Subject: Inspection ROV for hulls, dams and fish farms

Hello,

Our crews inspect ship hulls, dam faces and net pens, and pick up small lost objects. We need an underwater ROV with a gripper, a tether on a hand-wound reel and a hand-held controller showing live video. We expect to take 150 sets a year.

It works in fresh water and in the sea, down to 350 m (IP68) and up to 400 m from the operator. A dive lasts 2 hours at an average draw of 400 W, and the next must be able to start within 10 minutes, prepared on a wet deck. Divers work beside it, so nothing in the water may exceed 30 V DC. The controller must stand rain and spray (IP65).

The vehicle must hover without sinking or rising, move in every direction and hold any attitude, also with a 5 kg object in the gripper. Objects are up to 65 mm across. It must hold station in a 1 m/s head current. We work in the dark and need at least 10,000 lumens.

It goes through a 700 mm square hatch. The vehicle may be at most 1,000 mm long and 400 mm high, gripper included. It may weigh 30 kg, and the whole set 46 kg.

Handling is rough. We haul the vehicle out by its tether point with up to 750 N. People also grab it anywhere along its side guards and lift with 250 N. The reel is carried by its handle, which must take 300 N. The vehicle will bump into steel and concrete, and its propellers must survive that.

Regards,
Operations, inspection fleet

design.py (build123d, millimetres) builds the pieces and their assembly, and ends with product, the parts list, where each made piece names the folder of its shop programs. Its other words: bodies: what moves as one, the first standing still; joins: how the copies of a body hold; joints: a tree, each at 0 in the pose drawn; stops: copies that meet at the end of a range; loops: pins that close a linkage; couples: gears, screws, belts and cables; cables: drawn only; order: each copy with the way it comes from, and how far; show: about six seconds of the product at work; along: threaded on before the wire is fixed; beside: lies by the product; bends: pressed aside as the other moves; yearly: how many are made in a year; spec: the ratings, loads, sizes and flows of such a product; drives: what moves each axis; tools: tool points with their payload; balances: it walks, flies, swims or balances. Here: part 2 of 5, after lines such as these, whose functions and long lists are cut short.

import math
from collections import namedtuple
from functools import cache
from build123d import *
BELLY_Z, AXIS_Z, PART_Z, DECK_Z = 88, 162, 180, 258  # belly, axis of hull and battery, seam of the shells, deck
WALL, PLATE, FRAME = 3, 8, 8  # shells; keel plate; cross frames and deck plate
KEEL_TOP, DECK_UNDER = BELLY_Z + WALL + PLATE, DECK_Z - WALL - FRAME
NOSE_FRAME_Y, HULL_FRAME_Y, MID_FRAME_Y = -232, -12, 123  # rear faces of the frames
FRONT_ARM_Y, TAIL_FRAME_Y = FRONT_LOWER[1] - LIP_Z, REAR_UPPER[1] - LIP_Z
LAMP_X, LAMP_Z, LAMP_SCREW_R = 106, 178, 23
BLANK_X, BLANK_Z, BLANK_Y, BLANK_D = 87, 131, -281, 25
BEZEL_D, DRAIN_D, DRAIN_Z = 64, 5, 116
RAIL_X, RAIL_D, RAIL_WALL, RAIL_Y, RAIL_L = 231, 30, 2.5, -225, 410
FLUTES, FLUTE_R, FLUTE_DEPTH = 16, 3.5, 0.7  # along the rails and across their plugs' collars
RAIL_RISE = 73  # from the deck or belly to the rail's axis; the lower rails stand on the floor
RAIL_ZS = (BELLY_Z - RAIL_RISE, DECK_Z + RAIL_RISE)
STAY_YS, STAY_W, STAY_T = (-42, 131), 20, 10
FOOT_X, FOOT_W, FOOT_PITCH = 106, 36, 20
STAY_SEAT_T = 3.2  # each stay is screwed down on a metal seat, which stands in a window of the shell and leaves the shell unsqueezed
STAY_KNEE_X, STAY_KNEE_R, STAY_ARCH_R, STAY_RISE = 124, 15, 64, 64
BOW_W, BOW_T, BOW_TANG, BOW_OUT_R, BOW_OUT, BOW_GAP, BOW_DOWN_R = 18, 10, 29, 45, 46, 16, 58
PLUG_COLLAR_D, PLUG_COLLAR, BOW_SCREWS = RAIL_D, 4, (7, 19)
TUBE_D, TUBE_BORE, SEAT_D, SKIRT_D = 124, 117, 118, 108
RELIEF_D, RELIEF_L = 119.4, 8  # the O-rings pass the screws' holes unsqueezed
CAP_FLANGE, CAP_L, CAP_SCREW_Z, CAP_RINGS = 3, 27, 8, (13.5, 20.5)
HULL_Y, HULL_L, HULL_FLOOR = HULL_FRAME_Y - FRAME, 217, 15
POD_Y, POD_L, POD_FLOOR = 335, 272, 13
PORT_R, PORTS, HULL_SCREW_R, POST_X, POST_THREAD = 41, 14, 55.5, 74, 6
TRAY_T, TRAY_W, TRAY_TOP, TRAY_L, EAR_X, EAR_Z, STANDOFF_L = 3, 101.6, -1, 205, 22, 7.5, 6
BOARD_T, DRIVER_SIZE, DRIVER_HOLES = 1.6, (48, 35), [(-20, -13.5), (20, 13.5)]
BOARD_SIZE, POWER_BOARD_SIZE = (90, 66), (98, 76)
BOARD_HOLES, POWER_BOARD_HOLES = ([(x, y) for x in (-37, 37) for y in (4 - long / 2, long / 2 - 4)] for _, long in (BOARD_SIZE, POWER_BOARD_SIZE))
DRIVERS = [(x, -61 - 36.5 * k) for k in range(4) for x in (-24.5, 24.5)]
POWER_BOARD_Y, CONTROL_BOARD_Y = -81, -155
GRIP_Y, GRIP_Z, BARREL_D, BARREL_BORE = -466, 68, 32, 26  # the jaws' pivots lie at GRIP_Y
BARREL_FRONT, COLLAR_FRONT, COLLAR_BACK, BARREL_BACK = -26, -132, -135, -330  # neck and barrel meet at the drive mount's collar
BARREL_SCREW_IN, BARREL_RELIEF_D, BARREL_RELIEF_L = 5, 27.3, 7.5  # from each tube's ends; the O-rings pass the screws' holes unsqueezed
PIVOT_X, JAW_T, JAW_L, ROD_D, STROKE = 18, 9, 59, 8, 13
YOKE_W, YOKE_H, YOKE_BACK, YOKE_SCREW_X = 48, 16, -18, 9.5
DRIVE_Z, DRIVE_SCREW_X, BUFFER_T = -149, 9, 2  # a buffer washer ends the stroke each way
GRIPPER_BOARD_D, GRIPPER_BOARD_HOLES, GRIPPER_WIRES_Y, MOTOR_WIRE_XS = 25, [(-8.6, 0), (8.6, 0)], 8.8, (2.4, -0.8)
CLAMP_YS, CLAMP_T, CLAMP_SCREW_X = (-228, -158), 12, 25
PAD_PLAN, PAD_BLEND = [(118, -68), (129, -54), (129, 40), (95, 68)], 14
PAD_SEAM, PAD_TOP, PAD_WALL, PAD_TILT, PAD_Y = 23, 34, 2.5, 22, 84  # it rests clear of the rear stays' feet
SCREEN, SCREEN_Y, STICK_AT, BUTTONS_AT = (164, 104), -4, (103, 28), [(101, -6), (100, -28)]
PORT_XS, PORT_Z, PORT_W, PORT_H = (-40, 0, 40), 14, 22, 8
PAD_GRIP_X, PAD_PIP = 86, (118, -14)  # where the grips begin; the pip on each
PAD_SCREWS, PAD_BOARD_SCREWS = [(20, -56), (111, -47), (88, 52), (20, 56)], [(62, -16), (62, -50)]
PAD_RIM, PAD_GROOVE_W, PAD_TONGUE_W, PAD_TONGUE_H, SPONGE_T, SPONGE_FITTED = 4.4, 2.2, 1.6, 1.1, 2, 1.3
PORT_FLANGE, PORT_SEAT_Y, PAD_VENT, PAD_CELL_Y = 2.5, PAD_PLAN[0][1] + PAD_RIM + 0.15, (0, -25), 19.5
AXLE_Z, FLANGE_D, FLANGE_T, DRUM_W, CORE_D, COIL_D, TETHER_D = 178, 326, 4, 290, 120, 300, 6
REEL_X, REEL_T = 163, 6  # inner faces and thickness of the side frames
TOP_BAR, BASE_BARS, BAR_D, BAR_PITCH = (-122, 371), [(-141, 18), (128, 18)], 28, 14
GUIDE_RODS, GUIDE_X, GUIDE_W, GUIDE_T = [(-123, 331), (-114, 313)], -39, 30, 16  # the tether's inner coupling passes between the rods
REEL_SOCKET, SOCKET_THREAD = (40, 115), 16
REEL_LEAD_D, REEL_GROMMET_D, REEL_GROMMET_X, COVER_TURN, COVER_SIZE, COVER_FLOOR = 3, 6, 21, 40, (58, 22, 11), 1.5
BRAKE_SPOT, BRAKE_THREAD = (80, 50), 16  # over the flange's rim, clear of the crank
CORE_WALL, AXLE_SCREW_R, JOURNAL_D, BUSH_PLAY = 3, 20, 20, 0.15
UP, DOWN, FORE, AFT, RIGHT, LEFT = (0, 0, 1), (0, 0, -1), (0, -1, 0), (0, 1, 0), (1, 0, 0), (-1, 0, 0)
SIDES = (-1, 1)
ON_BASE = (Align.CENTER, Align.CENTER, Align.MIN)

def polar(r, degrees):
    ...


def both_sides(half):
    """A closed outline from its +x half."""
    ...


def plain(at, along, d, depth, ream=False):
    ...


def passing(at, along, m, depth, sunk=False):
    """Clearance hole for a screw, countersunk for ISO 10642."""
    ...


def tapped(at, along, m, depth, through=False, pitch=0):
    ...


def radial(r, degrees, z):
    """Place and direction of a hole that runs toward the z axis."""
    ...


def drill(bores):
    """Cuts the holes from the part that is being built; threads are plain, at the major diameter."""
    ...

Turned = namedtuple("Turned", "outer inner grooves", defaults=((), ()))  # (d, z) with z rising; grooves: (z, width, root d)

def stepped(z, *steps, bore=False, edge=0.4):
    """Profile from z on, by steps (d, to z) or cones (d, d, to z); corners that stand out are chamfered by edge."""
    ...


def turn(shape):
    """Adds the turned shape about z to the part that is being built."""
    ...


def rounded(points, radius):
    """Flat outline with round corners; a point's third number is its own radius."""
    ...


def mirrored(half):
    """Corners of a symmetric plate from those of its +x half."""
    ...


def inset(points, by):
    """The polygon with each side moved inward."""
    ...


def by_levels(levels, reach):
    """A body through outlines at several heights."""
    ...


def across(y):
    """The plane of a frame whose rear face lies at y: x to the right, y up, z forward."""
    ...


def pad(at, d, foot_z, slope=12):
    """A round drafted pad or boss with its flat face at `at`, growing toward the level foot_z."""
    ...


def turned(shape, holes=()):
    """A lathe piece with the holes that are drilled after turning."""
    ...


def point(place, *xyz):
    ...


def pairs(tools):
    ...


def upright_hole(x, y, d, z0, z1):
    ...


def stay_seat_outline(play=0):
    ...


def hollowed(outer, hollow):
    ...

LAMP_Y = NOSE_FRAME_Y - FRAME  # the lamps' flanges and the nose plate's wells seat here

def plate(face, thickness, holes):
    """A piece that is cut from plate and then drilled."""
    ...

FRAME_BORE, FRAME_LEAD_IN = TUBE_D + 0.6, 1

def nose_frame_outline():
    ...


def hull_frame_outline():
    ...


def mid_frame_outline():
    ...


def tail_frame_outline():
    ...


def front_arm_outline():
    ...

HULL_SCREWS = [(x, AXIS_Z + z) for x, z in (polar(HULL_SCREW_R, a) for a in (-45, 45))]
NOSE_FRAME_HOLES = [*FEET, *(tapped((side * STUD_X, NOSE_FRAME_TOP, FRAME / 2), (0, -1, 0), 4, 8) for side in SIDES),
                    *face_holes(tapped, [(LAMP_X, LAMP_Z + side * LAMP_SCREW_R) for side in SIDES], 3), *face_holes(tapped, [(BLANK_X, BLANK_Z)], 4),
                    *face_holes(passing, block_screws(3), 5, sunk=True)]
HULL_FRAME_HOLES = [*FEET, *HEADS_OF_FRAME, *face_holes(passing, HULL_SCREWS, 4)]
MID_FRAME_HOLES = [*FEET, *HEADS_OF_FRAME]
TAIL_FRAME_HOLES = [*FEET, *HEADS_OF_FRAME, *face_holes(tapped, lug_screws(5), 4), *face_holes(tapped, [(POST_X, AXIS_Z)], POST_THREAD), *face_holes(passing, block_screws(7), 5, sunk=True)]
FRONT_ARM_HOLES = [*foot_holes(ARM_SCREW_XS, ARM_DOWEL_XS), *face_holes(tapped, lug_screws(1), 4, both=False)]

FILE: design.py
def pod_frame(outline, holes):
    """A frame that the battery pod slides through, with a lead-in at its rear face."""
    with BuildPart() as frame:
        add(plate(outline, FRAME, holes))
        with Locations((0, AXIS_Z)):
            Cone(FRAME_BORE / 2 + FRAME_LEAD_IN, FRAME_BORE / 2 - FRAME_LEAD_IN, 2 * FRAME_LEAD_IN, align=ON_BASE, mode=Mode.SUBTRACT)
    return frame.part


@cache
def make_nose_frame():
    return plate(nose_frame_outline(), FRAME, NOSE_FRAME_HOLES)


@cache
def make_hull_frame():
    return plate(hull_frame_outline(), FRAME, HULL_FRAME_HOLES)


@cache
def make_mid_frame():
    return pod_frame(mid_frame_outline(), MID_FRAME_HOLES)


@cache
def make_tail_frame():
    return pod_frame(tail_frame_outline(), TAIL_FRAME_HOLES)


@cache
def make_front_arm():
    return plate(front_arm_outline(), FRAME, FRONT_ARM_HOLES)


# Buoyancy blocks of the +x side: rear faces, thickness, radius of the cut round the axis, corners (x, z), holes (x, z, d)
# Their foam is closed-cell PMI, 160 kg/m3, which bears 50 bar; with them the vehicle is neutral in fresh water
# The bay floats, with the flank floats on them, are not glued in: the shells keep them, and they draw out sideways to lay open the hull's plugs and the rear leads
Float = namedtuple("Float", "rears thickness cut corners holes", defaults=((),))
FLOAT_CUT, FLOAT_IN, SHOULDER_Y, BAY_END, POD_START = TUBE_D / 2 + 0.5, 24, HULL_Y - 44, HULL_FRAME_Y + 40, POD_Y - POD_L - 2 * CAP_FLANGE - 1
LEAD_WAY, REAR_WAY = [(76, 128, 9), (76, 152, 9)], (194, 211)  # channels that pass the leads with their plugs
CROWN = [(40, DECK_UNDER, 9), (31, DECK_Z - 3.5), (0.5, DECK_Z - 3.5)]  # fills the deck plate's window
FLOATS = {"Nose": Float([LAMP_Y], 26, FLOAT_CUT, [(FLOAT_IN, 101), (116, 101.5), (133, 129), (152, 178), (140, 200), (116, 214), (FLOAT_IN, 218)], [(LAMP_X, LAMP_Z, 56), (BLANK_X, BLANK_Z, 19)]),
          "Bow": Float([NOSE_FRAME_Y + 19], 19, FLOAT_CUT, [(FLOAT_IN, KEEL_TOP), (56, KEEL_TOP), (56, 117, 5.5), (103, 123), (103, 139), (77, 139, 5.5), (77, 161, 5.5), (87, 167), (87, 197, 14), (135, 197), (153, 216),
                                                            (130, 220), (108, 230), (44, 234), (36, 228, 5.5), (FLOAT_IN, 228)]),
          "Cheek": Float([SHOULDER_Y - 110], 39, FLOAT_CUT, [(FLOAT_IN, KEEL_TOP), (100, KEEL_TOP), (101, 128), (76, 128, 6.5), (76, 160, 6.5), (86, 188, 6.5), (99, 189), (73, 239), (0.5, 240.5), (0.5, 180)]),
          "Fore": Float([SHOULDER_Y, SHOULDER_Y - 55], 55, FLOAT_CUT, [(FLOAT_IN, KEEL_TOP), (94, KEEL_TOP), (95, 128), *LEAD_WAY, (96, 152), (96, 177), (54, 235), (50, DECK_UNDER), (FLOAT_IN, DECK_UNDER)]),
          "Shoulder": Float([HULL_Y], HULL_Y - SHOULDER_Y, FLOAT_CUT, [(FLOAT_IN, KEEL_TOP), (107, KEEL_TOP), (108, 128), *LEAD_WAY, (109, 152), (109, 180), (94, DECK_UNDER), (FLOAT_IN, DECK_UNDER)]),
          "Waist": Float([HULL_FRAME_Y], 19, 0, [(110, KEEL_TOP), (156, KEEL_TOP), (180, 123), (184, REAR_WAY[0]), (110, REAR_WAY[0])]),
          "Flank": Float([HULL_FRAME_Y], 19, 0, [(105, REAR_WAY[1]), (184, REAR_WAY[1]), (184, 218), (132, DECK_UNDER), (96, DECK_UNDER)]),
          "Bay": Float([BAY_END], BAY_END - HULL_FRAME_Y, 0, [(44, KEEL_TOP), (156, KEEL_TOP), (179, 123), (184, 180), (181, 218), (131, DECK_UNDER), (32, DECK_UNDER), (36, 214),
                                                              (119, REAR_WAY[1], 7), (119, REAR_WAY[0], 7), (92, REAR_WAY[0]), (92, 126, 7), (44, 120)]),
          "Mid": Float([POD_START], POD_START - BAY_END, 14.5, [(0.5, KEEL_TOP), (66, KEEL_TOP, 7), (74, 93.5), (148, 93.5), (176, 122), (180, 180), (176, 218), (119, DECK_Z - 3.5), (76, DECK_Z - 3.5), (66, DECK_UNDER, 7), *CROWN],
                       [*((x, z, 14) for x, z in HULL_SCREWS), (7, AXIS_Z + PORT_R - 1, 26)]),  # with the pod out, a driver reaches the hull's screws and its vacuum plug
          "Pod": Float([MID_FRAME_Y - FRAME], MID_FRAME_Y - FRAME - POD_START, FLOAT_CUT, [(FLOAT_IN, KEEL_TOP), (149, KEEL_TOP), (170, 122), (174, 180), (167, 218), (129, DECK_UNDER), *CROWN, (0.5, 180)]),
          "Quarter": Float([MID_FRAME_Y + 50], 50 + FRAME, 0, [(80, KEEL_TOP), (135, KEEL_TOP), (152.5, 122), (158, 180), (147, 218), (122, DECK_UNDER), (82, DECK_UNDER), (94, 218, 9), (96, 180, 9), (91.5, 121, 9)]),
          "Tail": Float([TAIL_FRAME_Y - FRAME], 61, FLOAT_CUT, [(FLOAT_IN, KEEL_TOP), (79, KEEL_TOP), (91, 121), (95.5, 180), (93.5, 218), (81, DECK_UNDER), *CROWN, (0.5, 180)]),
          "Stern": Float([TAIL_FRAME_Y + 122, TAIL_FRAME_Y + 61], 61, FLOAT_CUT, [(0.5, 93.5), (75, 93.5), (90, 120.5), (95.5, 180), (93.5, 219), (76.5, DECK_Z - 4), (0.5, DECK_Z - 4)])}


@cache
def make_float(name):
    shape = FLOATS[name]
    with BuildPart() as block:
        with BuildSketch():
            add(rounded(shape.corners, 3))
            for x, z, d in shape.holes:
                with Locations((x, z)):
                    Circle(d / 2, mode=Mode.SUBTRACT)
            with Locations((0, AXIS_Z)):
                if shape.cut:
                    Circle(shape.cut, mode=Mode.SUBTRACT)
                if shape.rears[0] > TAIL_FRAME_Y:  # round the battery post
                    SlotCenterToCenter(2 * POST_X, 17, mode=Mode.SUBTRACT)
        extrude(amount=shape.thickness)
    return block.part


SNOUT_Y = LAMP_Y - FLOATS["Nose"].thickness


@cache
def make_snout_float():  # sits on the front cap's cone, where the nose plate keeps it
    with BuildPart() as block:
        with BuildSketch():
            add(rounded(mirrored([(46, 108.5), (69, 117), (69, 145, 6), (76, 155), (76, 210.5), (30, 213)]), 3))
            with Locations((0, AXIS_Z)):
                Circle(44.2, mode=Mode.SUBTRACT)
        extrude(amount=16)
    return block.part


# ---------------------------------------------------------------- guards
STAY_START, STAY_END, STAY_H = FOOT_X - 12, RAIL_X + RAIL_D / 2 - 1, RAIL_RISE + WALL - STAY_SEAT_T
STAY_SLOPE = (STAY_H - STAY_T / 2 - (STAY_KNEE_R + STAY_ARCH_R + STAY_T) * (1 - math.cos(math.radians(STAY_RISE)))) / math.sin(math.radians(STAY_RISE))
STAY_TIP = STAY_END - STAY_KNEE_X - (STAY_KNEE_R + STAY_ARCH_R + STAY_T) * math.sin(math.radians(STAY_RISE)) - STAY_SLOPE * math.cos(math.radians(STAY_RISE))
FOOT_END = FOOT_X + 9
STAY_HOLES = [*(passing((FOOT_X, side * FOOT_PITCH / 2, STAY_T), DOWN, 5, STAY_T) for side in SIDES), tapped((RAIL_X, 0, STAY_H + STAY_T / 2), DOWN, 4, STAY_T, through=True)]
STAY_SEAT_HOLES = [passing((FOOT_X, side * FOOT_PITCH / 2, STAY_SEAT_T), DOWN, 5, STAY_SEAT_T) for side in SIDES]


def bent_strip(start, moves, thickness):
    """Side view of a strip along its middle line, heading along +x: a move is a length, or (inner radius, angle to the left)."""
    with BuildSketch() as side:
        with BuildLine() as middle:
            last = Line(start, (start[0] + moves[0], start[1]))
            for move in moves[1:]:
                last = JernArc(last @ 1, last % 1, move[0] + thickness / 2, move[1]) if isinstance(move, tuple) else Line(last @ 1, last @ 1 + (last % 1) * move)
        trace(middle.line, thickness)
    return side.sketch


@cache
def make_stay():  # the foot lies on z = 0
    side = bent_strip((STAY_START, STAY_T / 2), [STAY_KNEE_X - STAY_START, (STAY_KNEE_R, STAY_RISE), STAY_SLOPE, (STAY_ARCH_R, -STAY_RISE), STAY_TIP], STAY_T)
    with BuildPart() as stay:
        extrude([Plane.XZ * f for f in side.faces()], FOOT_W, both=True)
        extrude(stay_outline(STAY_END).moved(Location((0, 0, -1))), RAIL_RISE + STAY_T, dir=UP, mode=Mode.INTERSECT)
        drill(STAY_HOLES)
    return stay.part


def stay_outline(end):
    half = [(FOOT_W / 2, STAY_START, 5), (FOOT_W / 2, FOOT_END, 5), (STAY_W / 2, STAY_KNEE_X - 3, 3), (STAY_W / 2, end, 3)]
    return rounded([(x, y, r) for y, x, r in mirrored(half)], 0)


@cache
def make_stay_seat():
    return plate(stay_seat_outline(), STAY_SEAT_T, STAY_SEAT_HOLES)


def fluted(d):
    """Section of a rail, or of its plug's collar."""
    with BuildSketch() as section:
        Circle(d / 2)
        with PolarLocations(d / 2 + FLUTE_R - FLUTE_DEPTH, FLUTES, 180 / FLUTES):
            Circle(FLUTE_R, mode=Mode.SUBTRACT)
    return section.sketch.face()


RAIL_BORE, RAIL_SLOT, PLUG_SCREW_Y = RAIL_D - 2 * RAIL_WALL, (STAY_W + 0.3, STAY_T + 0.3), 10
RAIL_STAYS = [y - RAIL_Y for y in STAY_YS]
RAIL_HOLES = [passing((0, y, RAIL_D / 2), DOWN, 4, RAIL_WALL + 1, sunk=True) for y in (PLUG_SCREW_Y, *RAIL_STAYS, RAIL_L - PLUG_SCREW_Y)]


@cache
def make_rail():  # along y from 0; the stays pass through its slots
    with BuildPart() as rail:
        with BuildSketch(across(RAIL_L)):
            add(fluted(RAIL_D))
            Circle(RAIL_BORE / 2, mode=Mode.SUBTRACT)
        extrude(amount=RAIL_L)
        with BuildSketch(Plane.YZ):
            with Locations(*((y, 0) for y in RAIL_STAYS)):
                SlotCenterToCenter(*RAIL_SLOT)
        extrude(amount=RAIL_D, both=True, mode=Mode.SUBTRACT)
        drill(RAIL_HOLES)
    return rail.part


RAIL_FLOAT_D, RAIL_FLOAT_L, RAIL_FLOAT_YS = RAIL_BORE - 0.2, 151, (95, sum(RAIL_STAYS) / 2)


@cache
def make_rail_float():
    return bar(RAIL_FLOAT_D, RAIL_FLOAT_L / 2)


TONGUE_L, TONGUE_W, TONGUE_TOP = 26, 16, 12.5
RAIL_PLUG = Turned(stepped(-18, (RAIL_BORE - 0.2, 0), (PLUG_COLLAR_D, PLUG_COLLAR + TONGUE_L)))
RAIL_PLUG_HOLES = [tapped(*radial(RAIL_BORE / 2 - 0.1, 90, -PLUG_SCREW_Y), 4, 11),
                   *(passing((0, TONGUE_TOP, PLUG_COLLAR + z), (0, -1, 0), 4, TONGUE_TOP - BOW_T / 2, sunk=True) for z in BOW_SCREWS)]


@cache
def make_rail_plug():  # z out of the rail's end; the bow lies against the tongue
    with BuildPart() as plug:
        turn(RAIL_PLUG)
        with BuildSketch():
            Circle(RAIL_D)
            add(fluted(PLUG_COLLAR_D), mode=Mode.SUBTRACT)
        extrude(amount=PLUG_COLLAR, mode=Mode.SUBTRACT)
        with BuildSketch(Plane.XY.offset(PLUG_COLLAR)):
            Circle(RAIL_D)
            with Locations((0, (TONGUE_TOP + BOW_T / 2) / 2)):
                Rectangle(TONGUE_W, TONGUE_TOP - BOW_T / 2, mode=Mode.SUBTRACT)
        extrude(amount=TONGUE_L, mode=Mode.SUBTRACT)
        drill(RAIL_PLUG_HOLES)
    return plug.part


BOW_H = RAIL_ZS[1] - RAIL_ZS[0]
BOW_EDGE = 4
BOW_MOUNT_TURN = 24  # a mount stands on each end of a bow, this far into its first bend
BOW_MOUNT = (BOW_OUT_R - polar(BOW_OUT_R, BOW_MOUNT_TURN)[0], -BOW_TANG - polar(BOW_OUT_R, BOW_MOUNT_TURN)[1])
BOW_HOLES = [tapped((x, y, z + side * BOW_T / 2), (0, 0, -side), 4, BOW_T, through=True) for x, y in [*((0, 0.5 - y) for y in BOW_SCREWS), BOW_MOUNT] for z, side in ((0, -1), (BOW_H, 1))]


@cache
def make_bow():  # starts at the lower rail's end, heading to -y, and swings out to +x
    heading = Vector(*polar(1, BOW_OUT - 90))
    turned_out = Vector(BOW_OUT_R, -BOW_TANG) + Vector(*polar(BOW_OUT_R, 180 + BOW_OUT))
    corner = turned_out + heading * BOW_GAP
    upright = corner + heading * BOW_DOWN_R
    top = Vector(0, 0, BOW_H)
    with BuildPart() as bow:
        with BuildLine() as path:
            for lift, sign in ((Vector(), 1), (top, -1)):
                Line(lift, lift + Vector(0, -BOW_TANG))
                TangentArc(lift + Vector(0, -BOW_TANG), lift + turned_out, tangent=FORE)
                Line(lift + turned_out, lift + corner)
                TangentArc(lift + corner, lift + upright + Vector(0, 0, sign * BOW_DOWN_R), tangent=heading)
            Line(upright + Vector(0, 0, BOW_DOWN_R), upright + Vector(0, 0, BOW_H - BOW_DOWN_R))
        with BuildSketch(Plane.XZ):
            RectangleRounded(BOW_W, BOW_T, BOW_EDGE)
        sweep(path=path.wire())
        drill(BOW_HOLES)
    return bow.part


# ---------------------------------------------------------------- pressure hull and battery pod
CAP_ANGLES = (90, 210, 330)
SEAT_L = CAP_L - CAP_FLANGE + 1


def pressure_tube(length):
    mouth = [(RELIEF_D + 0.8, 0), (RELIEF_D, 0.6), (RELIEF_D, RELIEF_L), (SEAT_D, RELIEF_L + 2), (SEAT_D, SEAT_L), (TUBE_BORE, SEAT_L + 1)]
    return Turned(stepped(0, (TUBE_D, length)), [*mouth, *((d, length - z) for d, z in reversed(mouth))])


def tube_holes(length):
    from_end = CAP_SCREW_Z - CAP_FLANGE
    return [passing(*radial(TUBE_D / 2, a, z), 3, (TUBE_D - SEAT_D) / 2 + 0.5, sunk=True) for z in (from_end, length - from_end) for a in CAP_ANGLES]


@cache
def make_hull_tube():
    return turned(pressure_tube(HULL_L), tube_holes(HULL_L))


@cache
def make_pod_tube():
    return turned(pressure_tube(POD_L), tube_holes(POD_L))


# A cap's outer face lies at z = 0 and its spigot points to +z.
SPIGOT_D = SEAT_D - 0.15
SPIGOT = stepped(0, (TUBE_D, CAP_FLANGE), (RELIEF_D - 0.25, CAP_FLANGE + RELIEF_L), (SPIGOT_D, CAP_L))
SPIGOT_GROOVES = [(z, 3.3, SEAT_D - 4) for z in CAP_RINGS]
SPIGOT_HOLES = [tapped(*radial((RELIEF_D - 0.25) / 2, a, CAP_SCREW_Z), 3, 6.4) for a in CAP_ANGLES]
# All ports lie on one ring, where the cap bends least and a socket spanner fits each. From below: gripper and tether, rear lower and front lower thrusters, lamps,
# rear upper and front upper thrusters, depth sensor and vacuum plug.
PORT_SPOTS = [(side * x, y) for x, y in (polar(PORT_R, 360 * k / PORTS) for k in range(-3, 4)) for side in SIDES]
LEAD_SPOTS, SENSOR_SPOTS = PORT_SPOTS[:-2], PORT_SPOTS[-2:]
STEM_FLATS, STEM_THREAD, STEM_NECK, STEM_BORE, PLUG_THREAD = 24, 20, 18, 14.5, 18
STEM_SEAT_D, STEM_SEAT_L, STEM_RING_Z, STEM_RING_W = 21, 6.5, 2.3, 2.7  # an O-ring on the stem's pilot seals in the rear cap, behind a lead-in of 20 degrees
STEM_PORT = [(STEM_SEAT_D + 1.4, 0), (STEM_SEAT_D, 1.9), (STEM_SEAT_D, STEM_SEAT_L), (STEM_THREAD, STEM_SEAT_L), (STEM_THREAD, HULL_FLOOR)]
HANDLE_SCREW_X, HANDLE_W, HANDLE_RISE, HANDLE_BEND_X = 54, 22, 30, 36


def flat_cap(floor, port=()):
    """Its rim has a lead-in of 20 degrees, which finds the frames' bores."""
    return Turned([(TUBE_D - 1.8, 0), (TUBE_D, CAP_FLANGE - 0.5), (TUBE_D, CAP_FLANGE), *SPIGOT[4:]], [*port, (SKIRT_D - 6, floor), (SKIRT_D, floor + 3), (SKIRT_D, CAP_L - 0.5), (SKIRT_D + 1, CAP_L)], SPIGOT_GROOVES)


HULL_THREADS = [tapped((side * x, z - AXIS_Z, 0), UP, 4, 7.2) for x, z in HULL_SCREWS for side in SIDES]
REAR_CAP_HOLES = [*(tapped((x, y, 0), UP, 10, HULL_FLOOR, through=True, pitch=1) for x, y in PORT_SPOTS), *HULL_THREADS,
                  *(tapped((side * EAR_X, EAR_Z, HULL_FLOOR), DOWN, 3, 6) for side in SIDES), *SPIGOT_HOLES]
POD_CAP_HOLES = [tapped((0, 0, 0), UP, 16, POD_FLOOR, through=True, pitch=1.5), *(tapped((side * HANDLE_SCREW_X, 0, 0), UP, 4, 6.5) for side in SIDES), *SPIGOT_HOLES]
WINDOW_D, WINDOW_T, NECK_D, NECK_Z, NECK_END = 46, 8, 58, -38, -50
BELT_D = 94  # the screws' holes lie on the sea side of the O-rings: a thick belt leaves 3.9 mm of metal under the drill's point
FRONT_CAP = Turned([(NECK_D - 1.4, NECK_END), (NECK_D, NECK_END + 0.7), (NECK_D, NECK_Z), (NECK_D + 4, NECK_Z), (TUBE_D, -2), *SPIGOT[2:]],
                   [*stepped(NECK_END, (WINDOW_D + 3.2, NECK_END + 2.7), (WINDOW_D + 0.2, NECK_END + WINDOW_T), (36, NECK_Z), bore=True)[:-2], (36, NECK_Z), (47, NECK_Z + 1),
                    (BELT_D, -11), (BELT_D, CAP_SCREW_Z + 3), (SKIRT_D, CAP_SCREW_Z + 7), (SKIRT_D, CAP_L - 0.5), (SKIRT_D + 1, CAP_L)],
                   [(NECK_Z - 2, 2, NECK_D - 1.6), *SPIGOT_GROOVES])
BEZEL = Turned([(BEZEL_D - 4, NECK_END - 5), (BEZEL_D, NECK_END - 3), (BEZEL_D, NECK_Z - 1.4), (BEZEL_D - 0.8, NECK_Z - 1)],
               [(46, NECK_END - 5), (40, NECK_END - 2), (40, NECK_END), (NECK_D, NECK_END), (NECK_D, NECK_Z - 1)], [(NECK_END, 2, NECK_D + 0.4)])
BEZEL_HOLES = [plain((*polar(26.5, 45 + 90 * k), NECK_END - 5), UP, 2.5, 2.5) for k in range(4)]  # for a pin spanner


@cache
def make_rear_cap():
    return turned(flat_cap(HULL_FLOOR, STEM_PORT), REAR_CAP_HOLES)


@cache
def make_pod_cap():
    return turned(flat_cap(POD_FLOOR), POD_CAP_HOLES)


@cache
def make_front_cap():
    return turned(FRONT_CAP, SPIGOT_HOLES)


@cache
def make_bezel():
    return turned(BEZEL, BEZEL_HOLES)


def hexagon(across_flats, z0, z1):
    return Solid.extrude(Face(Wire.make_polygon([(*polar(across_flats / math.sqrt(3), 60 * k), z0) for k in range(6)])), (0, 0, z1 - z0))


def over_corners(across_flats, z0, z1):
    """Profile round a length of hexagon bar whose corners are chamfered."""
    face, corners = across_flats - 0.2, 1.2 * across_flats
    run = (corners - face) / 2 * math.tan(math.radians(30))
    return [(face, z0), (corners, z0 + run), (corners, z1 - run), (face, z1)]


def from_hexagon(shape, across_flats, holes=()):
    """A piece that is turned from hexagon bar, and takes a spanner."""
    with BuildPart() as piece:
        add(turned(shape, holes))
        add(hexagon(across_flats, shape.outer[0][1] - 1, shape.outer[-1][1] + 1), mode=Mode.INTERSECT)
    return piece.part


POD_FRONT_Y, PLUG_L, SOCKET_L = POD_Y - POD_L - 2 * CAP_FLANGE, 22, 6
STEM_L = POD_FRONT_Y - HULL_Y - PLUG_L - SOCKET_L - 1  # the battery seats on its posts, not on the plug
STEM_PILOT_D, STEM_PILOT_L = STEM_SEAT_D - 0.1, STEM_SEAT_L - 0.3
STEM = Turned([*over_corners(STEM_FLATS, -STEM_L, 0), (STEM_PILOT_D, 0), *stepped(0, (STEM_PILOT_D, STEM_PILOT_L), (STEM_THREAD, HULL_FLOOR), edge=0.5)[2:]],
              [*((d, z - STEM_L) for d, z in ((PLUG_THREAD + 0.8, 0), (PLUG_THREAD + 0.2, 0.3), (PLUG_THREAD + 0.2, 1), (PLUG_THREAD, 1), (PLUG_THREAD, 12), (STEM_BORE, 12))),
               (STEM_BORE, HULL_FLOOR - 0.4), (STEM_BORE + 0.8, HULL_FLOOR)],
              [(STEM_RING_Z, STEM_RING_W, STEM_NECK), (STEM_PILOT_L, 2, STEM_NECK), (10 - STEM_L, 2, PLUG_THREAD + 0.4)])


@cache
def make_plug_stem():  # carries the battery's leads from the plug into the hull
    return from_hexagon(STEM, STEM_FLATS)


POST_L, POST_FLATS = POD_Y - TAIL_FRAME_Y, 10  # tightened and locked in the tail frame, on a larger thread than its thumb screw's
POST = Turned([(POST_THREAD - 0.8, 0.5 - FRAME), (POST_THREAD, 0.9 - FRAME), (POST_THREAD, 0), *over_corners(POST_FLATS, 0, POST_L)], (), [(-2, 2, POST_THREAD - 1.4)])
POST_HOLES = [tapped((0, 0, POST_L), DOWN, 5, 12)]


@cache
def make_battery_post():
    return from_hexagon(POST, POST_FLATS, POST_HOLES)


HANDLE_END = POST_X + 9
HANDLE_HOLES = [*(passing((side * HANDLE_SCREW_X, 0, TRAY_T), DOWN, 4, TRAY_T) for side in SIDES), *(passing((side * POST_X, 0, TRAY_T), DOWN, 5, TRAY_T) for side in SIDES)]
HANDLE_RUNS = [HANDLE_END - HANDLE_BEND_X - 1.5 * TRAY_T, HANDLE_RISE - 3 * TRAY_T, 2 * HANDLE_BEND_X - 3 * TRAY_T]


@cache
def make_battery_handle():  # its feet lie on z = 0
    foot, rise, grip = HANDLE_RUNS
    side = bent_strip((-HANDLE_END, TRAY_T / 2), [foot, (TRAY_T, 90), rise, (TRAY_T, -90), grip, (TRAY_T, -90), rise, (TRAY_T, 90), foot], TRAY_T)
    with BuildPart() as handle:
        extrude([Plane.XZ * f for f in side.faces()], HANDLE_W / 2, both=True)
        fillet([e for e in handle.edges().filter_by(Axis.Z) if abs(e.center().X) > HANDLE_END - 0.1], 5)
        drill(HANDLE_HOLES)
    return handle.part


# The tray in the hull: y from the rear cap's outer face, z from the hull's axis.
TRAY_REAR, TRAY_FRONT, EAR_W, EAR_TOP, TAB_W, TAB_TOP, CAMERA_SCREW_X, CAMERA_SCREW_Z = -HULL_FLOOR, -HULL_FLOOR - TRAY_L, 12, 12, 30, 15, 10, 8
BOARD_SPOTS = [(x, y + middle) for middle, holes in ((POWER_BOARD_Y, POWER_BOARD_HOLES), (CONTROL_BOARD_Y, BOARD_HOLES)) for x, y in holes]
DRIVER_SPOTS = [(x + dx, y - dy) for x, y in DRIVERS for dx, dy in DRIVER_HOLES]
EAR_HOLES = [passing((side * EAR_X, TRAY_REAR - TRAY_T, EAR_Z), AFT, 3, TRAY_T) for side in SIDES]
TAB_HOLES = [passing((side * CAMERA_SCREW_X, TRAY_FRONT + TRAY_T, CAMERA_SCREW_Z), FORE, 3, TRAY_T) for side in SIDES]
TRAY_HOLES = [*(plain((x, y, TRAY_TOP), DOWN, 4.2, TRAY_T) for x, y in BOARD_SPOTS), *(tapped((x, y, TRAY_TOP), DOWN, 3, TRAY_T, through=True) for x, y in DRIVER_SPOTS), *EAR_HOLES, *TAB_HOLES]
TRAY_WINDOW = (0, TRAY_FRONT + 19, 40, 14)  # the bus cables pass here, the drivers' other leads beside the ears
# Two skirts lie along the tube's bore on gap pads: they carry the tray, and its heat to the sea.
SKIRT_YS, SKIRT_BEND, SKIRT_L = (-40, -190), 105, 13


def tray_outline(rear, front, skirt=0):
    """The tray's flat part, with its ears, its camera tab and its skirts run out to rear, to front and by skirt."""
    neck, edge = TRAY_FRONT + 2 * TRAY_T + 3, TRAY_W / 2 + skirt
    inner, outer = EAR_X - EAR_W / 2, EAR_X + EAR_W / 2
    with BuildSketch() as flat:
        add(rounded(mirrored([(inner, SKIRT_YS[0], 3), (inner, *rear), (outer, *rear), (outer, SKIRT_YS[0], 3), (edge, SKIRT_YS[0]), (edge, SKIRT_YS[1]), (42, SKIRT_YS[1], 3),
                              (30, neck, 3), (TAB_W / 2, neck, 2), (TAB_W / 2, *front)]), 0))
        with Locations(TRAY_WINDOW[:2]):
            RectangleRounded(*TRAY_WINDOW[2:], 5, mode=Mode.SUBTRACT)
    return flat.sketch.face()


@cache
def make_board_tray():
    bend = 2 * TRAY_T
    skirt = bent_strip((TRAY_W / 2 - 1, TRAY_TOP - TRAY_T / 2), [1, (TRAY_T, -SKIRT_BEND), SKIRT_L], TRAY_T)
    with BuildPart() as tray:
        mirror(extrude([across(SKIRT_YS[0]) * f for f in skirt.faces()], SKIRT_YS[0] - SKIRT_YS[1], dir=FORE), Plane.YZ)
        extrude(tray_outline((TRAY_REAR - bend, 0), (TRAY_FRONT + bend, 0)).moved(Location((0, 0, TRAY_TOP))), TRAY_T, dir=DOWN)
        for x, wide, y, top, sense in [*((side * EAR_X, EAR_W, TRAY_REAR - bend, EAR_TOP, 1) for side in SIDES), (0, TAB_W, TRAY_FRONT + bend, TAB_TOP, -1)]:
            root = Plane((x, y, TRAY_TOP - TRAY_T / 2), x_dir=RIGHT, z_dir=AFT) * Face.make_rect(wide, TRAY_T)
            revolve(root, Axis((0, y, TRAY_TOP + TRAY_T), (sense, 0, 0)), 90)
            upright = rounded([(x - wide / 2, TRAY_TOP + TRAY_T, 0), (x + wide / 2, TRAY_TOP + TRAY_T, 0), (x + wide / 2, top), (x - wide / 2, top)], 4)
            extrude(across(y + sense * TRAY_T) * upright, TRAY_T, dir=(0, sense, 0))
        drill(TRAY_HOLES)
    return tray.part


# A strap leads the video computer's heat from its spreader to a gap pad under the tube's crown.
BOARD_UNDER, STACK_H, SPREADER_T = TRAY_TOP - TRAY_T + STANDOFF_L, 15, 6
STRAP_FOOT_Z, STRAP_TOP, STRAP_W, STRAP_FLAT, STRAP_SCREW_X = BOARD_UNDER + 2 * BOARD_T + STACK_H + SPREADER_T, TUBE_BORE / 2 - 1.6, 40, 14, -23
STRAP_RISE = STRAP_TOP - STRAP_FOOT_Z - 4 * TRAY_T
STRAP_HOLES = [passing((STRAP_SCREW_X, side * 12, STRAP_FOOT_Z + TRAY_T), DOWN, 3, TRAY_T) for side in SIDES]


@cache
def make_heat_strap():
    side = bent_strip((-1.5 * STRAP_FLAT - 3 * TRAY_T, STRAP_FOOT_Z + TRAY_T / 2), [STRAP_FLAT, (TRAY_T, 90), STRAP_RISE, (TRAY_T, -90), STRAP_FLAT], TRAY_T)
    with BuildPart() as strap:
        extrude([Plane.XZ * f for f in side.faces()], STRAP_W / 2, both=True)
        drill(STRAP_HOLES)
    return strap.part


PACK_D, PACK_ROOM, PACK_SPACER_L = 105.4, 80, 22  # the pack's leads and plugs lie in the spacer


@cache
def make_pack_spacer():
    return ring(PACK_ROOM, SKIRT_D - 0.4, 0, PACK_SPACER_L)


def bare_board(size, holes, thickness=BOARD_T):
    with BuildPart() as board:
        with BuildSketch():
            RectangleRounded(*size, 2)
            with Locations(*holes):
                Circle(1.6, mode=Mode.SUBTRACT)
        extrude(amount=thickness)
    return board.part


@cache
def make_driver_board():
    return bare_board(DRIVER_SIZE, DRIVER_HOLES)


@cache
def make_power_board():
    return bare_board(POWER_BOARD_SIZE, POWER_BOARD_HOLES)


@cache
def make_control_board():
    return bare_board(BOARD_SIZE, BOARD_HOLES)


# ---------------------------------------------------------------- lamp: z forward from the nose frame
GLASS_D, GLASS_T, LAMP_THREAD, LAMP_FRONT, LAMP_BACK, LAMP_FLANGE, LED_Z, LAMP_LEAD_R, LAMP_CORES_R = 30, 6, 36, 17, -20, 3, 7, 8, 10.2
LAMP_HOUSING = Turned(stepped(LAMP_BACK, (32, 0), (2 * LAMP_SCREW_R + 8, LAMP_FLANGE), (LAMP_THREAD, LAMP_FRONT)),
                      [(26, LED_Z), *stepped(LED_Z, (26, LAMP_FRONT - GLASS_T), (GLASS_D + 0.2, LAMP_FRONT - 2), (GLASS_D + 2.4, LAMP_FRONT), bore=True, edge=0.2)[2:]],
                      [(LAMP_FLANGE, 2, LAMP_THREAD - 1.6)])
LAMP_SCREW_HOLES = [passing((0, side * LAMP_SCREW_R, LAMP_FLANGE), DOWN, 3, LAMP_FLANGE) for side in SIDES]
LAMP_HOLES = [tapped((LAMP_LEAD_R, 0, LAMP_BACK), UP, 10, 9, pitch=1), plain((LAMP_CORES_R, 0, LED_Z), DOWN, 4.4, LED_Z - LAMP_BACK - 11), *LAMP_SCREW_HOLES]
LAMP_RING = Turned(stepped(LAMP_FRONT - 9, (LAMP_THREAD + 3, LAMP_FRONT + 2.5)),
                   [(LAMP_THREAD, LAMP_FRONT - 9), (LAMP_THREAD, LAMP_FRONT), (27, LAMP_FRONT), (27, LAMP_FRONT + 1), (29, LAMP_FRONT + 2.5)], [(LAMP_FRONT - 2, 2, LAMP_THREAD + 0.4)])


@cache
def make_lamp_housing():
    return turned(LAMP_HOUSING, LAMP_HOLES)


@cache
def make_lamp_ring():
    return turned(LAMP_RING)


# ---------------------------------------------------------------- gripper: z forward from the jaws' pivots, y up
PISTON_D, PILOT_D, MOUNT_FRONT, NOSE_BACK, TAIL_FRONT = BARREL_BORE - 0.2, BARREL_RELIEF_D - 0.15, COLLAR_FRONT + COLLAR_BACK - DRIVE_Z, BARREL_FRONT - 20, BARREL_BACK + 18
ROD_BACK, NUT_BACK, ROD_COLLAR = MOUNT_FRONT + 14, MOUNT_FRONT - 18, NOSE_BACK - STROKE - BUFFER_T
NECK_ENDS, BARREL_ENDS = (COLLAR_FRONT, BARREL_FRONT), (BARREL_BACK, COLLAR_BACK)
BARREL_RING_ZS = (NOSE_BACK + 3, DRIVE_Z + 1.7, MOUNT_FRONT - 4.4, TAIL_FRONT - 5.7)

ROD_RING_ZS, MOUNT_BORE = (YOKE_BACK - 6, YOKE_BACK - 12), 10.5


def gripper_tube(back, front):
    mouth = [(BARREL_RELIEF_D + 0.8, 0), (BARREL_RELIEF_D, 0.5), (BARREL_RELIEF_D, BARREL_RELIEF_L), (BARREL_BORE, BARREL_RELIEF_L + 1.8)]
    return Turned(stepped(back, (BARREL_D, front)), [*((d, back + z) for d, z in mouth), *((d, front - z) for d, z in reversed(mouth))])


def gripper_tube_holes(back, front):
    return [passing(*radial(BARREL_D / 2, a, z), 3, 3.5, sunk=True) for z in (back + BARREL_SCREW_IN, front - BARREL_SCREW_IN) for a in (90, 270)]


def barrel_grooves(*ks):
    return [(BARREL_RING_ZS[k], 2.7, BARREL_BORE - 3) for k in ks]


def barrel_threads(*zs):
    return [tapped(*radial(PILOT_D / 2, a, z), 3, 4.4) for z in zs for a in (90, 270)]


GRIPPER_NOSE = Turned(stepped(NOSE_BACK, (PISTON_D, BARREL_FRONT - BARREL_RELIEF_L), (PILOT_D, BARREL_FRONT), (BARREL_D, YOKE_BACK)), stepped(NOSE_BACK, (ROD_D + 0.1, YOKE_BACK), bore=True),
                      [*barrel_grooves(0), *((z, 2, ROD_D + 2.5) for z in ROD_RING_ZS)])
GRIPPER_NOSE_HOLES = [*barrel_threads(BARREL_FRONT - BARREL_SCREW_IN), *(tapped((side * YOKE_SCREW_X, 0, YOKE_BACK), DOWN, 3, 7) for side in SIDES)]
DRIVE_MOUNT = Turned(stepped(DRIVE_Z, (PISTON_D, COLLAR_BACK - BARREL_RELIEF_L), (PILOT_D, COLLAR_BACK), (BARREL_D, COLLAR_FRONT), (PILOT_D, COLLAR_FRONT + BARREL_RELIEF_L), (PISTON_D, MOUNT_FRONT)),
                     stepped(DRIVE_Z, (MOUNT_BORE, MOUNT_FRONT), bore=True, edge=0.2), barrel_grooves(1, 2))
DRIVE_SCREW_HOLES = [passing((side * DRIVE_SCREW_X, 0, MOUNT_FRONT), DOWN, 2.5, MOUNT_FRONT - DRIVE_Z) for side in SIDES]
DRIVE_MOUNT_HOLES = [*barrel_threads(COLLAR_BACK - BARREL_SCREW_IN, COLLAR_FRONT + BARREL_SCREW_IN), *DRIVE_SCREW_HOLES]
GRIPPER_TAIL = Turned(stepped(BARREL_BACK - 3, (BARREL_D, BARREL_BACK), (PILOT_D, BARREL_BACK + BARREL_RELIEF_L), (PISTON_D, TAIL_FRONT)), (), barrel_grooves(3))
GRIPPER_TAIL_HOLES = [*barrel_threads(BARREL_BACK + BARREL_SCREW_IN), tapped((0, 0, BARREL_BACK - 3), UP, 10, 9, pitch=1), plain((0, 0, BARREL_BACK - 3), UP, 7.2, TAIL_FRONT - BARREL_BACK + 3)]
SPACER_THREADS = [tapped((x, y, TAIL_FRONT), DOWN, 3, 7) for x, y in GRIPPER_BOARD_HOLES]
DRIVE_NUT = Turned(stepped(NUT_BACK, (MOUNT_BORE - 0.5, MOUNT_FRONT + BUFFER_T), (13, ROD_BACK), edge=0.2), [(6, NUT_BACK), (6, ROD_BACK)])
CROSS_PIN_Z, TONGUE_T, TONGUE_BACK = -STROKE / 2, 3.2, 7.5
ROD_TIP_D, ROD_CONE_Z = 7, CROSS_PIN_Z - TONGUE_BACK - 0.5  # the tongue passes the O-rings without touching; a cone of 14 degrees behind it opens them
PUSH_ROD = Turned(stepped(ROD_BACK - 8, (6, ROD_BACK), (11, ROD_COLLAR), (ROD_D, ROD_CONE_Z - 2), (ROD_D, ROD_TIP_D, ROD_CONE_Z), (ROD_TIP_D, CROSS_PIN_Z + 5)), (), [(ROD_BACK - 2, 2, 4.6)])
PUSH_ROD_HOLES = [plain((0, TONGUE_T / 2, CROSS_PIN_Z), (0, -1, 0), 3.98, TONGUE_T, ream=True)]


@cache
def make_barrel():
    return turned(gripper_tube(*BARREL_ENDS), gripper_tube_holes(*BARREL_ENDS))


@cache
def make_gripper_neck():
    return turned(gripper_tube(*NECK_ENDS), gripper_tube_holes(*NECK_ENDS))


@cache
def make_gripper_nose():
    return turned(GRIPPER_NOSE, GRIPPER_NOSE_HOLES)


@cache
def make_drive_mount():
    return turned(DRIVE_MOUNT, DRIVE_MOUNT_HOLES)


@cache
def make_gripper_tail():
    return turned(GRIPPER_TAIL, GRIPPER_TAIL_HOLES + SPACER_THREADS)


@cache
def make_gripper_board():
    with BuildPart() as board:
        with BuildSketch():
            Circle(GRIPPER_BOARD_D / 2)
            with Locations(*GRIPPER_BOARD_HOLES):
                Circle(1.6, mode=Mode.SUBTRACT)
        extrude(amount=BOARD_T)
    return board.part


@cache
def make_drive_nut():
    return turned(DRIVE_NUT)


@cache
def make_push_rod():
    with BuildPart() as rod:
        turn(PUSH_ROD)
        with Locations(*((0, side * (TONGUE_T + ROD_D) / 2, CROSS_PIN_Z - TONGUE_BACK) for side in SIDES)):
            Box(2 * ROD_D, ROD_D, 2 * TONGUE_BACK, align=ON_BASE, mode=Mode.SUBTRACT)
        drill(PUSH_ROD_HOLES)
    return rod.part


# The yoke lies flat, its arms toward -y.
YOKE_WEB, YOKE_FRONT, YOKE_SLOT = 6, 6, JAW_T + 0.2
YOKE_FLOOR = -YOKE_BACK - YOKE_WEB
YOKE_SCREW_HOLES = [passing((side * YOKE_SCREW_X, YOKE_FLOOR, YOKE_H / 2), AFT, 3, YOKE_WEB) for side in SIDES]
YOKE_BORE = plain((0, YOKE_FLOOR, YOKE_H / 2), AFT, ROD_D + 0.5, YOKE_WEB)
YOKE_PIN_HOLES = [plain((side * PIVOT_X, 0, YOKE_H), DOWN, 3.98, YOKE_H, ream=True) for side in SIDES]


def yoke_outline():
    inner = 2 * PIVOT_X - YOKE_W / 2
    return rounded(mirrored([(YOKE_W / 2, -YOKE_BACK), (YOKE_W / 2, -YOKE_FRONT), (inner, -YOKE_FRONT), (inner, YOKE_FLOOR, 3.5)]), 2)


@cache
def make_yoke():
    with BuildPart() as yoke:
        extrude(yoke_outline(), YOKE_H, dir=UP)
        with Locations((0, YOKE_FLOOR - YOKE_W / 2, YOKE_H / 2)):
            Box(2 * YOKE_W, YOKE_W, YOKE_SLOT, mode=Mode.SUBTRACT)
        drill([YOKE_BORE, *YOKE_SCREW_HOLES, *YOKE_PIN_HOLES])
    return yoke.part


# A jaw lies flat, its pivot at the origin, its tip toward -y, the other jaw toward -x. Its fork lies on z = 0.
FORK_T, FORK_W, FORK_SLOT, JAW_HUB = (JAW_T - TONGUE_T) / 2 - 0.1, 10, 4.1, 5.5
FORK_ANGLE = math.degrees(math.atan2(STROKE / 2, PIVOT_X))
JAW_SWING = 2 * FORK_ANGLE
# A toothed pocket behind a hooked tip holds pipes and ropes by its shape; a rubber pad on the tip holds flat things
JAW_PAD_T, JAW_PAD_YS = 1, (-JAW_L, -53)
JAW_TEETH = [(-11.4, -49), (-11.5, -45), (-9, -41.5), (-10.1, -38), (-8.4, -34.5), (-10.4, -31), (-9.6, -27), (-12.4, -24), (-11.8, -20)]
JAW_CORNERS = [(JAW_HUB, JAW_HUB, JAW_HUB), (JAW_HUB + 0.5, -18, 70), (1.5, -42, 40), (-10, -57.5, 12), (JAW_PAD_T - PIVOT_X, -JAW_L - 1.5, 0.6), (JAW_PAD_T - PIVOT_X, JAW_PAD_YS[1] + 0.5, 0.3),
               *((x, y, 0.3 if k % 2 else 1.7) for k, (x, y) in enumerate(JAW_TEETH)), (-13.5, -13, 2), (-6, -7, 4)]
JAW_WINDOW_R, JAW_BUSH_D = 1.7, 5.5
JAW_WINDOW = [(2.6, -9), (2.6, -25, 30), (0.2, -35, 12), (-6, -45), (-6.2, -31, 20), (-10.2, -14)]
JAW_PIVOT = plain((0, 0, JAW_T), DOWN, JAW_BUSH_D, JAW_T, ream=True)


def jaw_outline():
    """The finger, and the fork that the rod's pin works."""
    along = lambda r, aside, radius: (*tuple(Vector(-r, aside).rotate(Axis.Z, -FORK_ANGLE))[:2], radius)
    tip, half = PIVOT_X + 6.2, FORK_W / 2
    return rounded([*JAW_CORNERS, along(7.5, -half, 2.6), along(tip, -half, half), along(tip, half, half), along(3, half + 0.5, 6)], 0)


def jaw_slot():
    """Closed at both ends, so that its two sides share the pin's force."""
    with BuildSketch() as slot:
        with Locations(polar(PIVOT_X + 0.6, 180 - FORK_ANGLE)):
            SlotCenterToCenter(1.8, FORK_SLOT, -FORK_ANGLE)
    return slot.sketch.face()


@cache
def make_jaw():
    with BuildPart() as jaw:
        extrude(jaw_outline(), JAW_T, dir=UP)
        extrude(jaw_relief().moved(Location((0, 0, FORK_T))), JAW_T, dir=UP, mode=Mode.SUBTRACT)
        extrude([rounded(JAW_WINDOW, JAW_WINDOW_R), jaw_slot()], JAW_T, dir=UP, mode=Mode.SUBTRACT)
        drill([JAW_PIVOT])
    return jaw.part


def jaw_relief():
    """Over the fork: room for the rod's tongue and the other fork."""
    return rounded([(-7, 20, 0), (-7, -4, 3.5), (-30, -9, 0), (-30, 20, 0)], 0)


CLAMP_H, CLAMP_EAR, CLAMP_RING, CLAMP_SLIT, CLAMP_LUG, PINCH_Z = BELLY_Z + WALL - GRIP_Z, 10, 20, 3.4, 10, -24
CLAMP_HOLES = [*(passing((side * CLAMP_SCREW_X, CLAMP_H - CLAMP_EAR, CLAMP_T / 2), (0, 1, 0), 4, CLAMP_EAR) for side in SIDES),
               passing((CLAMP_LUG, PINCH_Z, CLAMP_T / 2), LEFT, 4, CLAMP_LUG), tapped((-CLAMP_LUG, PINCH_Z, CLAMP_T / 2), RIGHT, 4, CLAMP_LUG, through=True)]


def clamp_outline():
    wide, under = CLAMP_SCREW_X + 5.5, CLAMP_H - CLAMP_EAR
    with BuildSketch() as collar:
        add(rounded(mirrored([(CLAMP_LUG, PINCH_Z - 5), (CLAMP_LUG, -18.5, 2.2), (CLAMP_RING, -11, 14), (CLAMP_RING - 1, under, 2.2), (wide, under), (wide, CLAMP_H)]), 1.5))
        Circle(BARREL_D / 2, mode=Mode.SUBTRACT)
        with Locations((0, PINCH_Z)):
            Rectangle(CLAMP_SLIT, BARREL_D, mode=Mode.SUBTRACT)
    return collar.sketch.face()


@cache
def make_barrel_clamp():
    return plate(clamp_outline(), CLAMP_T, CLAMP_HOLES)


# ---------------------------------------------------------------- controller: lying flat, y away from the pilot
STAND_AT, STAND_DEPTH = (60, 40), 54
PAD_HEEL = (0, PAD_PLAN[0][1] + 9, 0)  # the plane on which it rests runs through here
PAD_FLOOR = Plane(PAD_HEEL, x_dir=RIGHT, z_dir=(0, *polar(1, 90 - PAD_TILT)))
STICK_PANEL = [(91, -40), (109, -40), (118, 20), (116, 44), (88, 44)]
PANEL_Z, BOARD_Z, GLASS_DEPTH = PAD_TOP + 1, 10, 1.2
PAD_CORD_Z = PAD_SEAM - PAD_TONGUE_H - SPONGE_FITTED  # the groove's floor
PAD_SPOTS = [(side * x, y) for side in SIDES for x, y in PAD_SCREWS]
PAD_BOARD_SPOTS = [(side * x, y) for side in SIDES for x, y in PAD_BOARD_SCREWS]
STICK_SPOTS = [(side * STICK_AT[0], STICK_AT[1]) for side in SIDES]
BUTTON_SPOTS = [(side * x, y) for side in SIDES for x, y in BUTTONS_AT]


def pad_case(*levels):
    """A body through the case's outline at (z, inset)."""
    return by_levels([(z, inset(both_sides(PAD_PLAN), by)) for z, by in levels], PAD_BLEND)


def along_rim(wide, root, tip):
    """A drafted band round the middle of the rim, between two levels."""
    with BuildPart() as band:
        for side, mode in ((-1, Mode.ADD), (1, Mode.SUBTRACT)):
            add(pad_case((root, (PAD_RIM + side * (wide + 0.1)) / 2), (tip, (PAD_RIM + side * (wide - 0.1)) / 2)), mode=mode)
    return band.part


def port_section(x, y, more=0):
    return across(y) * rounded([(x + dx, z) for dx, z in mirrored([(PORT_W / 2 + more, PORT_Z + side * (PORT_H / 2 + more)) for side in SIDES])], 2.5 + more)


def port_windows():
    return [Solid.make_loft([port_section(x, y, play).outer_wire() for y, play in ((PAD_PLAN[0][1] - 1, 0.4), (PORT_SEAT_Y + 0.5, 0.25))], ruled=True) for x in PORT_XS]


def drafted_block(x, y, size, z0, z1, by, reach):
    corners = lambda less: [(x + i * (size[0] / 2 - less), y + k * (size[1] / 2 - less)) for i, k in ((1, -1), (1, 1), (-1, 1), (-1, -1))]
    return by_levels([(z0, corners(0)), (z1, corners(by))], reach)


@cache
def pad_top_bodies():
    levels = [(PAD_SEAM, 0), (PAD_SEAM + 1.6, 0.05), (PAD_TOP - 5, 2), (PAD_TOP, 7)]
    bosses = [pad((x, y, PAD_SEAM - 1), 6, PAD_TOP - 1, 1) for x, y in PAD_SPOTS]
    grip_seam = [*((PAD_PLAN[0][1] + by, z) for z, by in levels[-2:]), (SCREEN_Y - SCREEN[1] / 2 + 8, PAD_TOP)]
    with BuildPart() as outer:
        add([pad_case(*levels), along_rim(PAD_TONGUE_W, PAD_SEAM, PAD_SEAM - PAD_TONGUE_H), *pairs([pad((*PAD_PIP, PAD_TOP + 0.6), 2.5, PAD_TOP - 0.5, 30)])])
        add(pairs([Solid.make_loft([Wire.make_polygon([(PAD_GRIP_X + dx, y, z + dz) for dx, dz in ((0, -0.7), (0.8, 0.3), (-0.8, 0.3))]) for y, z in [(grip_seam[0][0] - 1, grip_seam[0][1]), *grip_seam]], ruled=True)]),
            mode=Mode.SUBTRACT)
        add(pairs([by_levels([(PAD_TOP - 1, inset(STICK_PANEL, -1)), (PANEL_Z, STICK_PANEL)], 9)]))
        add(bosses)
        add([drafted_block(x, PAD_PLAN[-1][1] - 10, (14, 5), PAD_TOP - 1, PANEL_Z, 0.8, 1.5) for x in PORT_XS])
        add(drafted_block(0, SCREEN_Y, (SCREEN[0] + 0.6, SCREEN[1] + 0.6), PAD_TOP - GLASS_DEPTH, PAD_TOP + 2, -0.3, 3), mode=Mode.SUBTRACT)
    with BuildPart() as hollow:
        add(pad_case((PAD_SEAM - 1, PAD_RIM), (PAD_TOP - 6, PAD_RIM + 0.2), (PAD_TOP - PAD_WALL, 8)))
        add(bosses, mode=Mode.SUBTRACT)
        add([upright_hole(x, y, 2.1, PAD_SEAM - 2, PAD_TOP - PAD_WALL) for x, y in PAD_SPOTS])
        add(drafted_block(0, SCREEN_Y, (SCREEN[0] - 7, SCREEN[1] - 7), PAD_TOP - 4, PAD_TOP + 1, 0.2, 3))
        add([upright_hole(x, y, d, PAD_TOP - 4, PANEL_Z + 1) for spots, d in ((STICK_SPOTS, 22.2), (BUTTON_SPOTS, 12.2)) for x, y in spots])
    return outer.part, hollow.part


@cache
def pad_bottom_bodies():
    """The bottom half's outer body and its hollow; the sockets' windows are not in it."""
    grip = pad_case((PAD_SEAM - 4.5, 1), (4.5, 1.4), (1, 5)) & drafted_block(PAD_GRIP_X + 40, 0, (80, 200), PAD_SEAM, 0, 2, 1)
    stands = lambda wall: [drafted_block(side * STAND_AT[0], STAND_AT[1], (36 - 2 * wall, 34 - 2 * wall), 1 + wall, -STAND_DEPTH, 7, 9 - wall) for side in SIDES]
    with BuildPart() as outer:
        add([pad_case((PAD_SEAM, 0), (PAD_SEAM - 4, 0.1), (PAD_SEAM - 6, 2), (4, 2.3), (0, 5.5)), *pairs([grip]), *stands(0)])
        split(bisect_by=PAD_FLOOR)
        add([upright_hole(x, y, 6.6, -1, PAD_SEAM - 3.5) for x, y in PAD_SPOTS], mode=Mode.SUBTRACT)
    with BuildPart() as hollow:
        add([pad_case((PAD_SEAM + 1, PAD_RIM), (5, PAD_RIM + 0.3), (PAD_WALL, 6.7)), *stands(PAD_WALL)])
        split(bisect_by=PAD_FLOOR.offset(PAD_WALL))
        add([*(pad((x, y, PAD_SEAM - 0.2), 10, 0, 1.5) for x, y in PAD_SPOTS), *(pad((x, y, BOARD_Z), 6, 0, 2) for x, y in PAD_BOARD_SPOTS)], mode=Mode.SUBTRACT)
        add([drafted_block(x, math.copysign(abs(y) + 6.5, y), (1.9, 5), 1, PAD_SEAM - 2, 0.3, 0) for x, y in PAD_SPOTS if abs(x) < PORT_XS[-1]], mode=Mode.SUBTRACT)  # ribs from the bosses to the walls
        add([upright_hole(x, y, d, PAD_SEAM + 1, z) for x, y in PAD_SPOTS for d, z in ((6.3, PAD_SEAM - 1), (3.2, PAD_SEAM - 4))])
        add([upright_hole(x, y, 2.1, BOARD_Z + 1, 1.5) for x, y in PAD_BOARD_SPOTS])
        add([along_rim(PAD_GROOVE_W, PAD_SEAM + 1, PAD_CORD_Z), upright_hole(*PAD_VENT, 6.1, PAD_WALL + 1, -1)])
    return outer.part, hollow.part


@cache
def make_controller_top():
    return hollowed(*pad_top_bodies())


@cache
def make_controller_bottom():
    return hollowed(hollowed(*pad_bottom_bodies()), port_windows())


# ---------------------------------------------------------------- reel: side frames and flanges lie flat as (y, z), round pieces along z
REEL_FRAME = [(-160, 0, 6), (152, 0, 6), (152, 30, 12), (44, 200, 60), (-106, 388, 14), (-141, 384, 14), (-133, 328, 30), (-125, 304, 20), (-92, 266, 80), (-34, 150, 60), (8, 36, 14), (-160, 36, 10)]
BUSH_D, BUSH_FLANGE, SLIP_RING_SCREW_R, WAVE_H = JOURNAL_D + 3, 1.5, 16, 1.5
BAR_SPOTS = [(y, z + side * BAR_PITCH / 2) for y, z in (TOP_BAR, *BASE_BARS) for side in SIDES]
SLIP_RING_SPOTS = [(side * SLIP_RING_SCREW_R, AXLE_Z) for side in SIDES]
SIDE_FRAME_HOLES = [*(passing((y, z, REEL_T), DOWN, 5, REEL_T) for y, z in BAR_SPOTS), *(passing((y, z, REEL_T), DOWN, 4, REEL_T) for y, z in GUIDE_RODS),
                    plain((0, AXLE_Z, REEL_T), DOWN, BUSH_D, REEL_T, ream=True)]
COVER_ON, COVER_SCREW_XS = Pos(*REEL_SOCKET, REEL_T) * Rot(0, 0, COVER_TURN), [REEL_GROMMET_X / 2 + side * (COVER_SIZE[0] / 2 - 5) for side in SIDES]
COVER_HOLES = [passing((x, 0, COVER_SIZE[2]), DOWN, 3, COVER_SIZE[2], sunk=True) for x in COVER_SCREW_XS]
REEL_FRAME_HOLES = [*SIDE_FRAME_HOLES, tapped((*REEL_SOCKET, REEL_T), DOWN, SOCKET_THREAD, REEL_T, through=True, pitch=1.5), *(tapped((y, z, REEL_T), DOWN, 3, REEL_T, through=True) for y, z in SLIP_RING_SPOTS),
                    plain(point(COVER_ON, REEL_GROMMET_X, 0, 0), DOWN, REEL_GROMMET_D, REEL_T), *(tapped(point(COVER_ON, x, 0, 0), DOWN, 3, REEL_T, through=True) for x in COVER_SCREW_XS)]
BRAKE_FRAME_HOLES = [*SIDE_FRAME_HOLES, tapped((*BRAKE_SPOT, REEL_T), DOWN, BRAKE_THREAD, REEL_T, through=True, pitch=1.5)]


def reel_frame_outline():
    return rounded(REEL_FRAME, 0)


@cache
def make_reel_frame():
    return plate(reel_frame_outline(), REEL_T, REEL_FRAME_HOLES)


@cache
def make_brake_frame():  # the side frame next to the crank
    return plate(reel_frame_outline(), REEL_T, BRAKE_FRAME_HOLES)


def cover_outline():
    with BuildSketch() as outline:
        with Locations((REEL_GROMMET_X / 2, 0)):
            RectangleRounded(*COVER_SIZE[:2], 5)
    return outline.sketch.face()


def cover_room():
    with BuildSketch() as room:
        with Locations((REEL_GROMMET_X / 2, 0)):
            SlotCenterToCenter(REEL_GROMMET_X, SOCKET_THREAD + 1.5)
    return room.sketch.face()


@cache
def make_socket_cover():  # its rim lies on z = 0, round the socket's tail
    with BuildPart() as cover:
        add(plate(cover_outline(), COVER_SIZE[2], COVER_HOLES))
        extrude(cover_room(), COVER_SIZE[2] - COVER_FLOOR, dir=UP, mode=Mode.SUBTRACT)
    return cover.part


def end_holes(half, m, depth, offsets=(0,)):
    """Tapped holes in both ends of a bar."""
    return [tapped((0, y, side * half), (0, 0, -side), m, depth) for side in SIDES for y in offsets]


BAR_HOLES = end_holes(REEL_X, 5, 12, (-BAR_PITCH / 2, BAR_PITCH / 2))
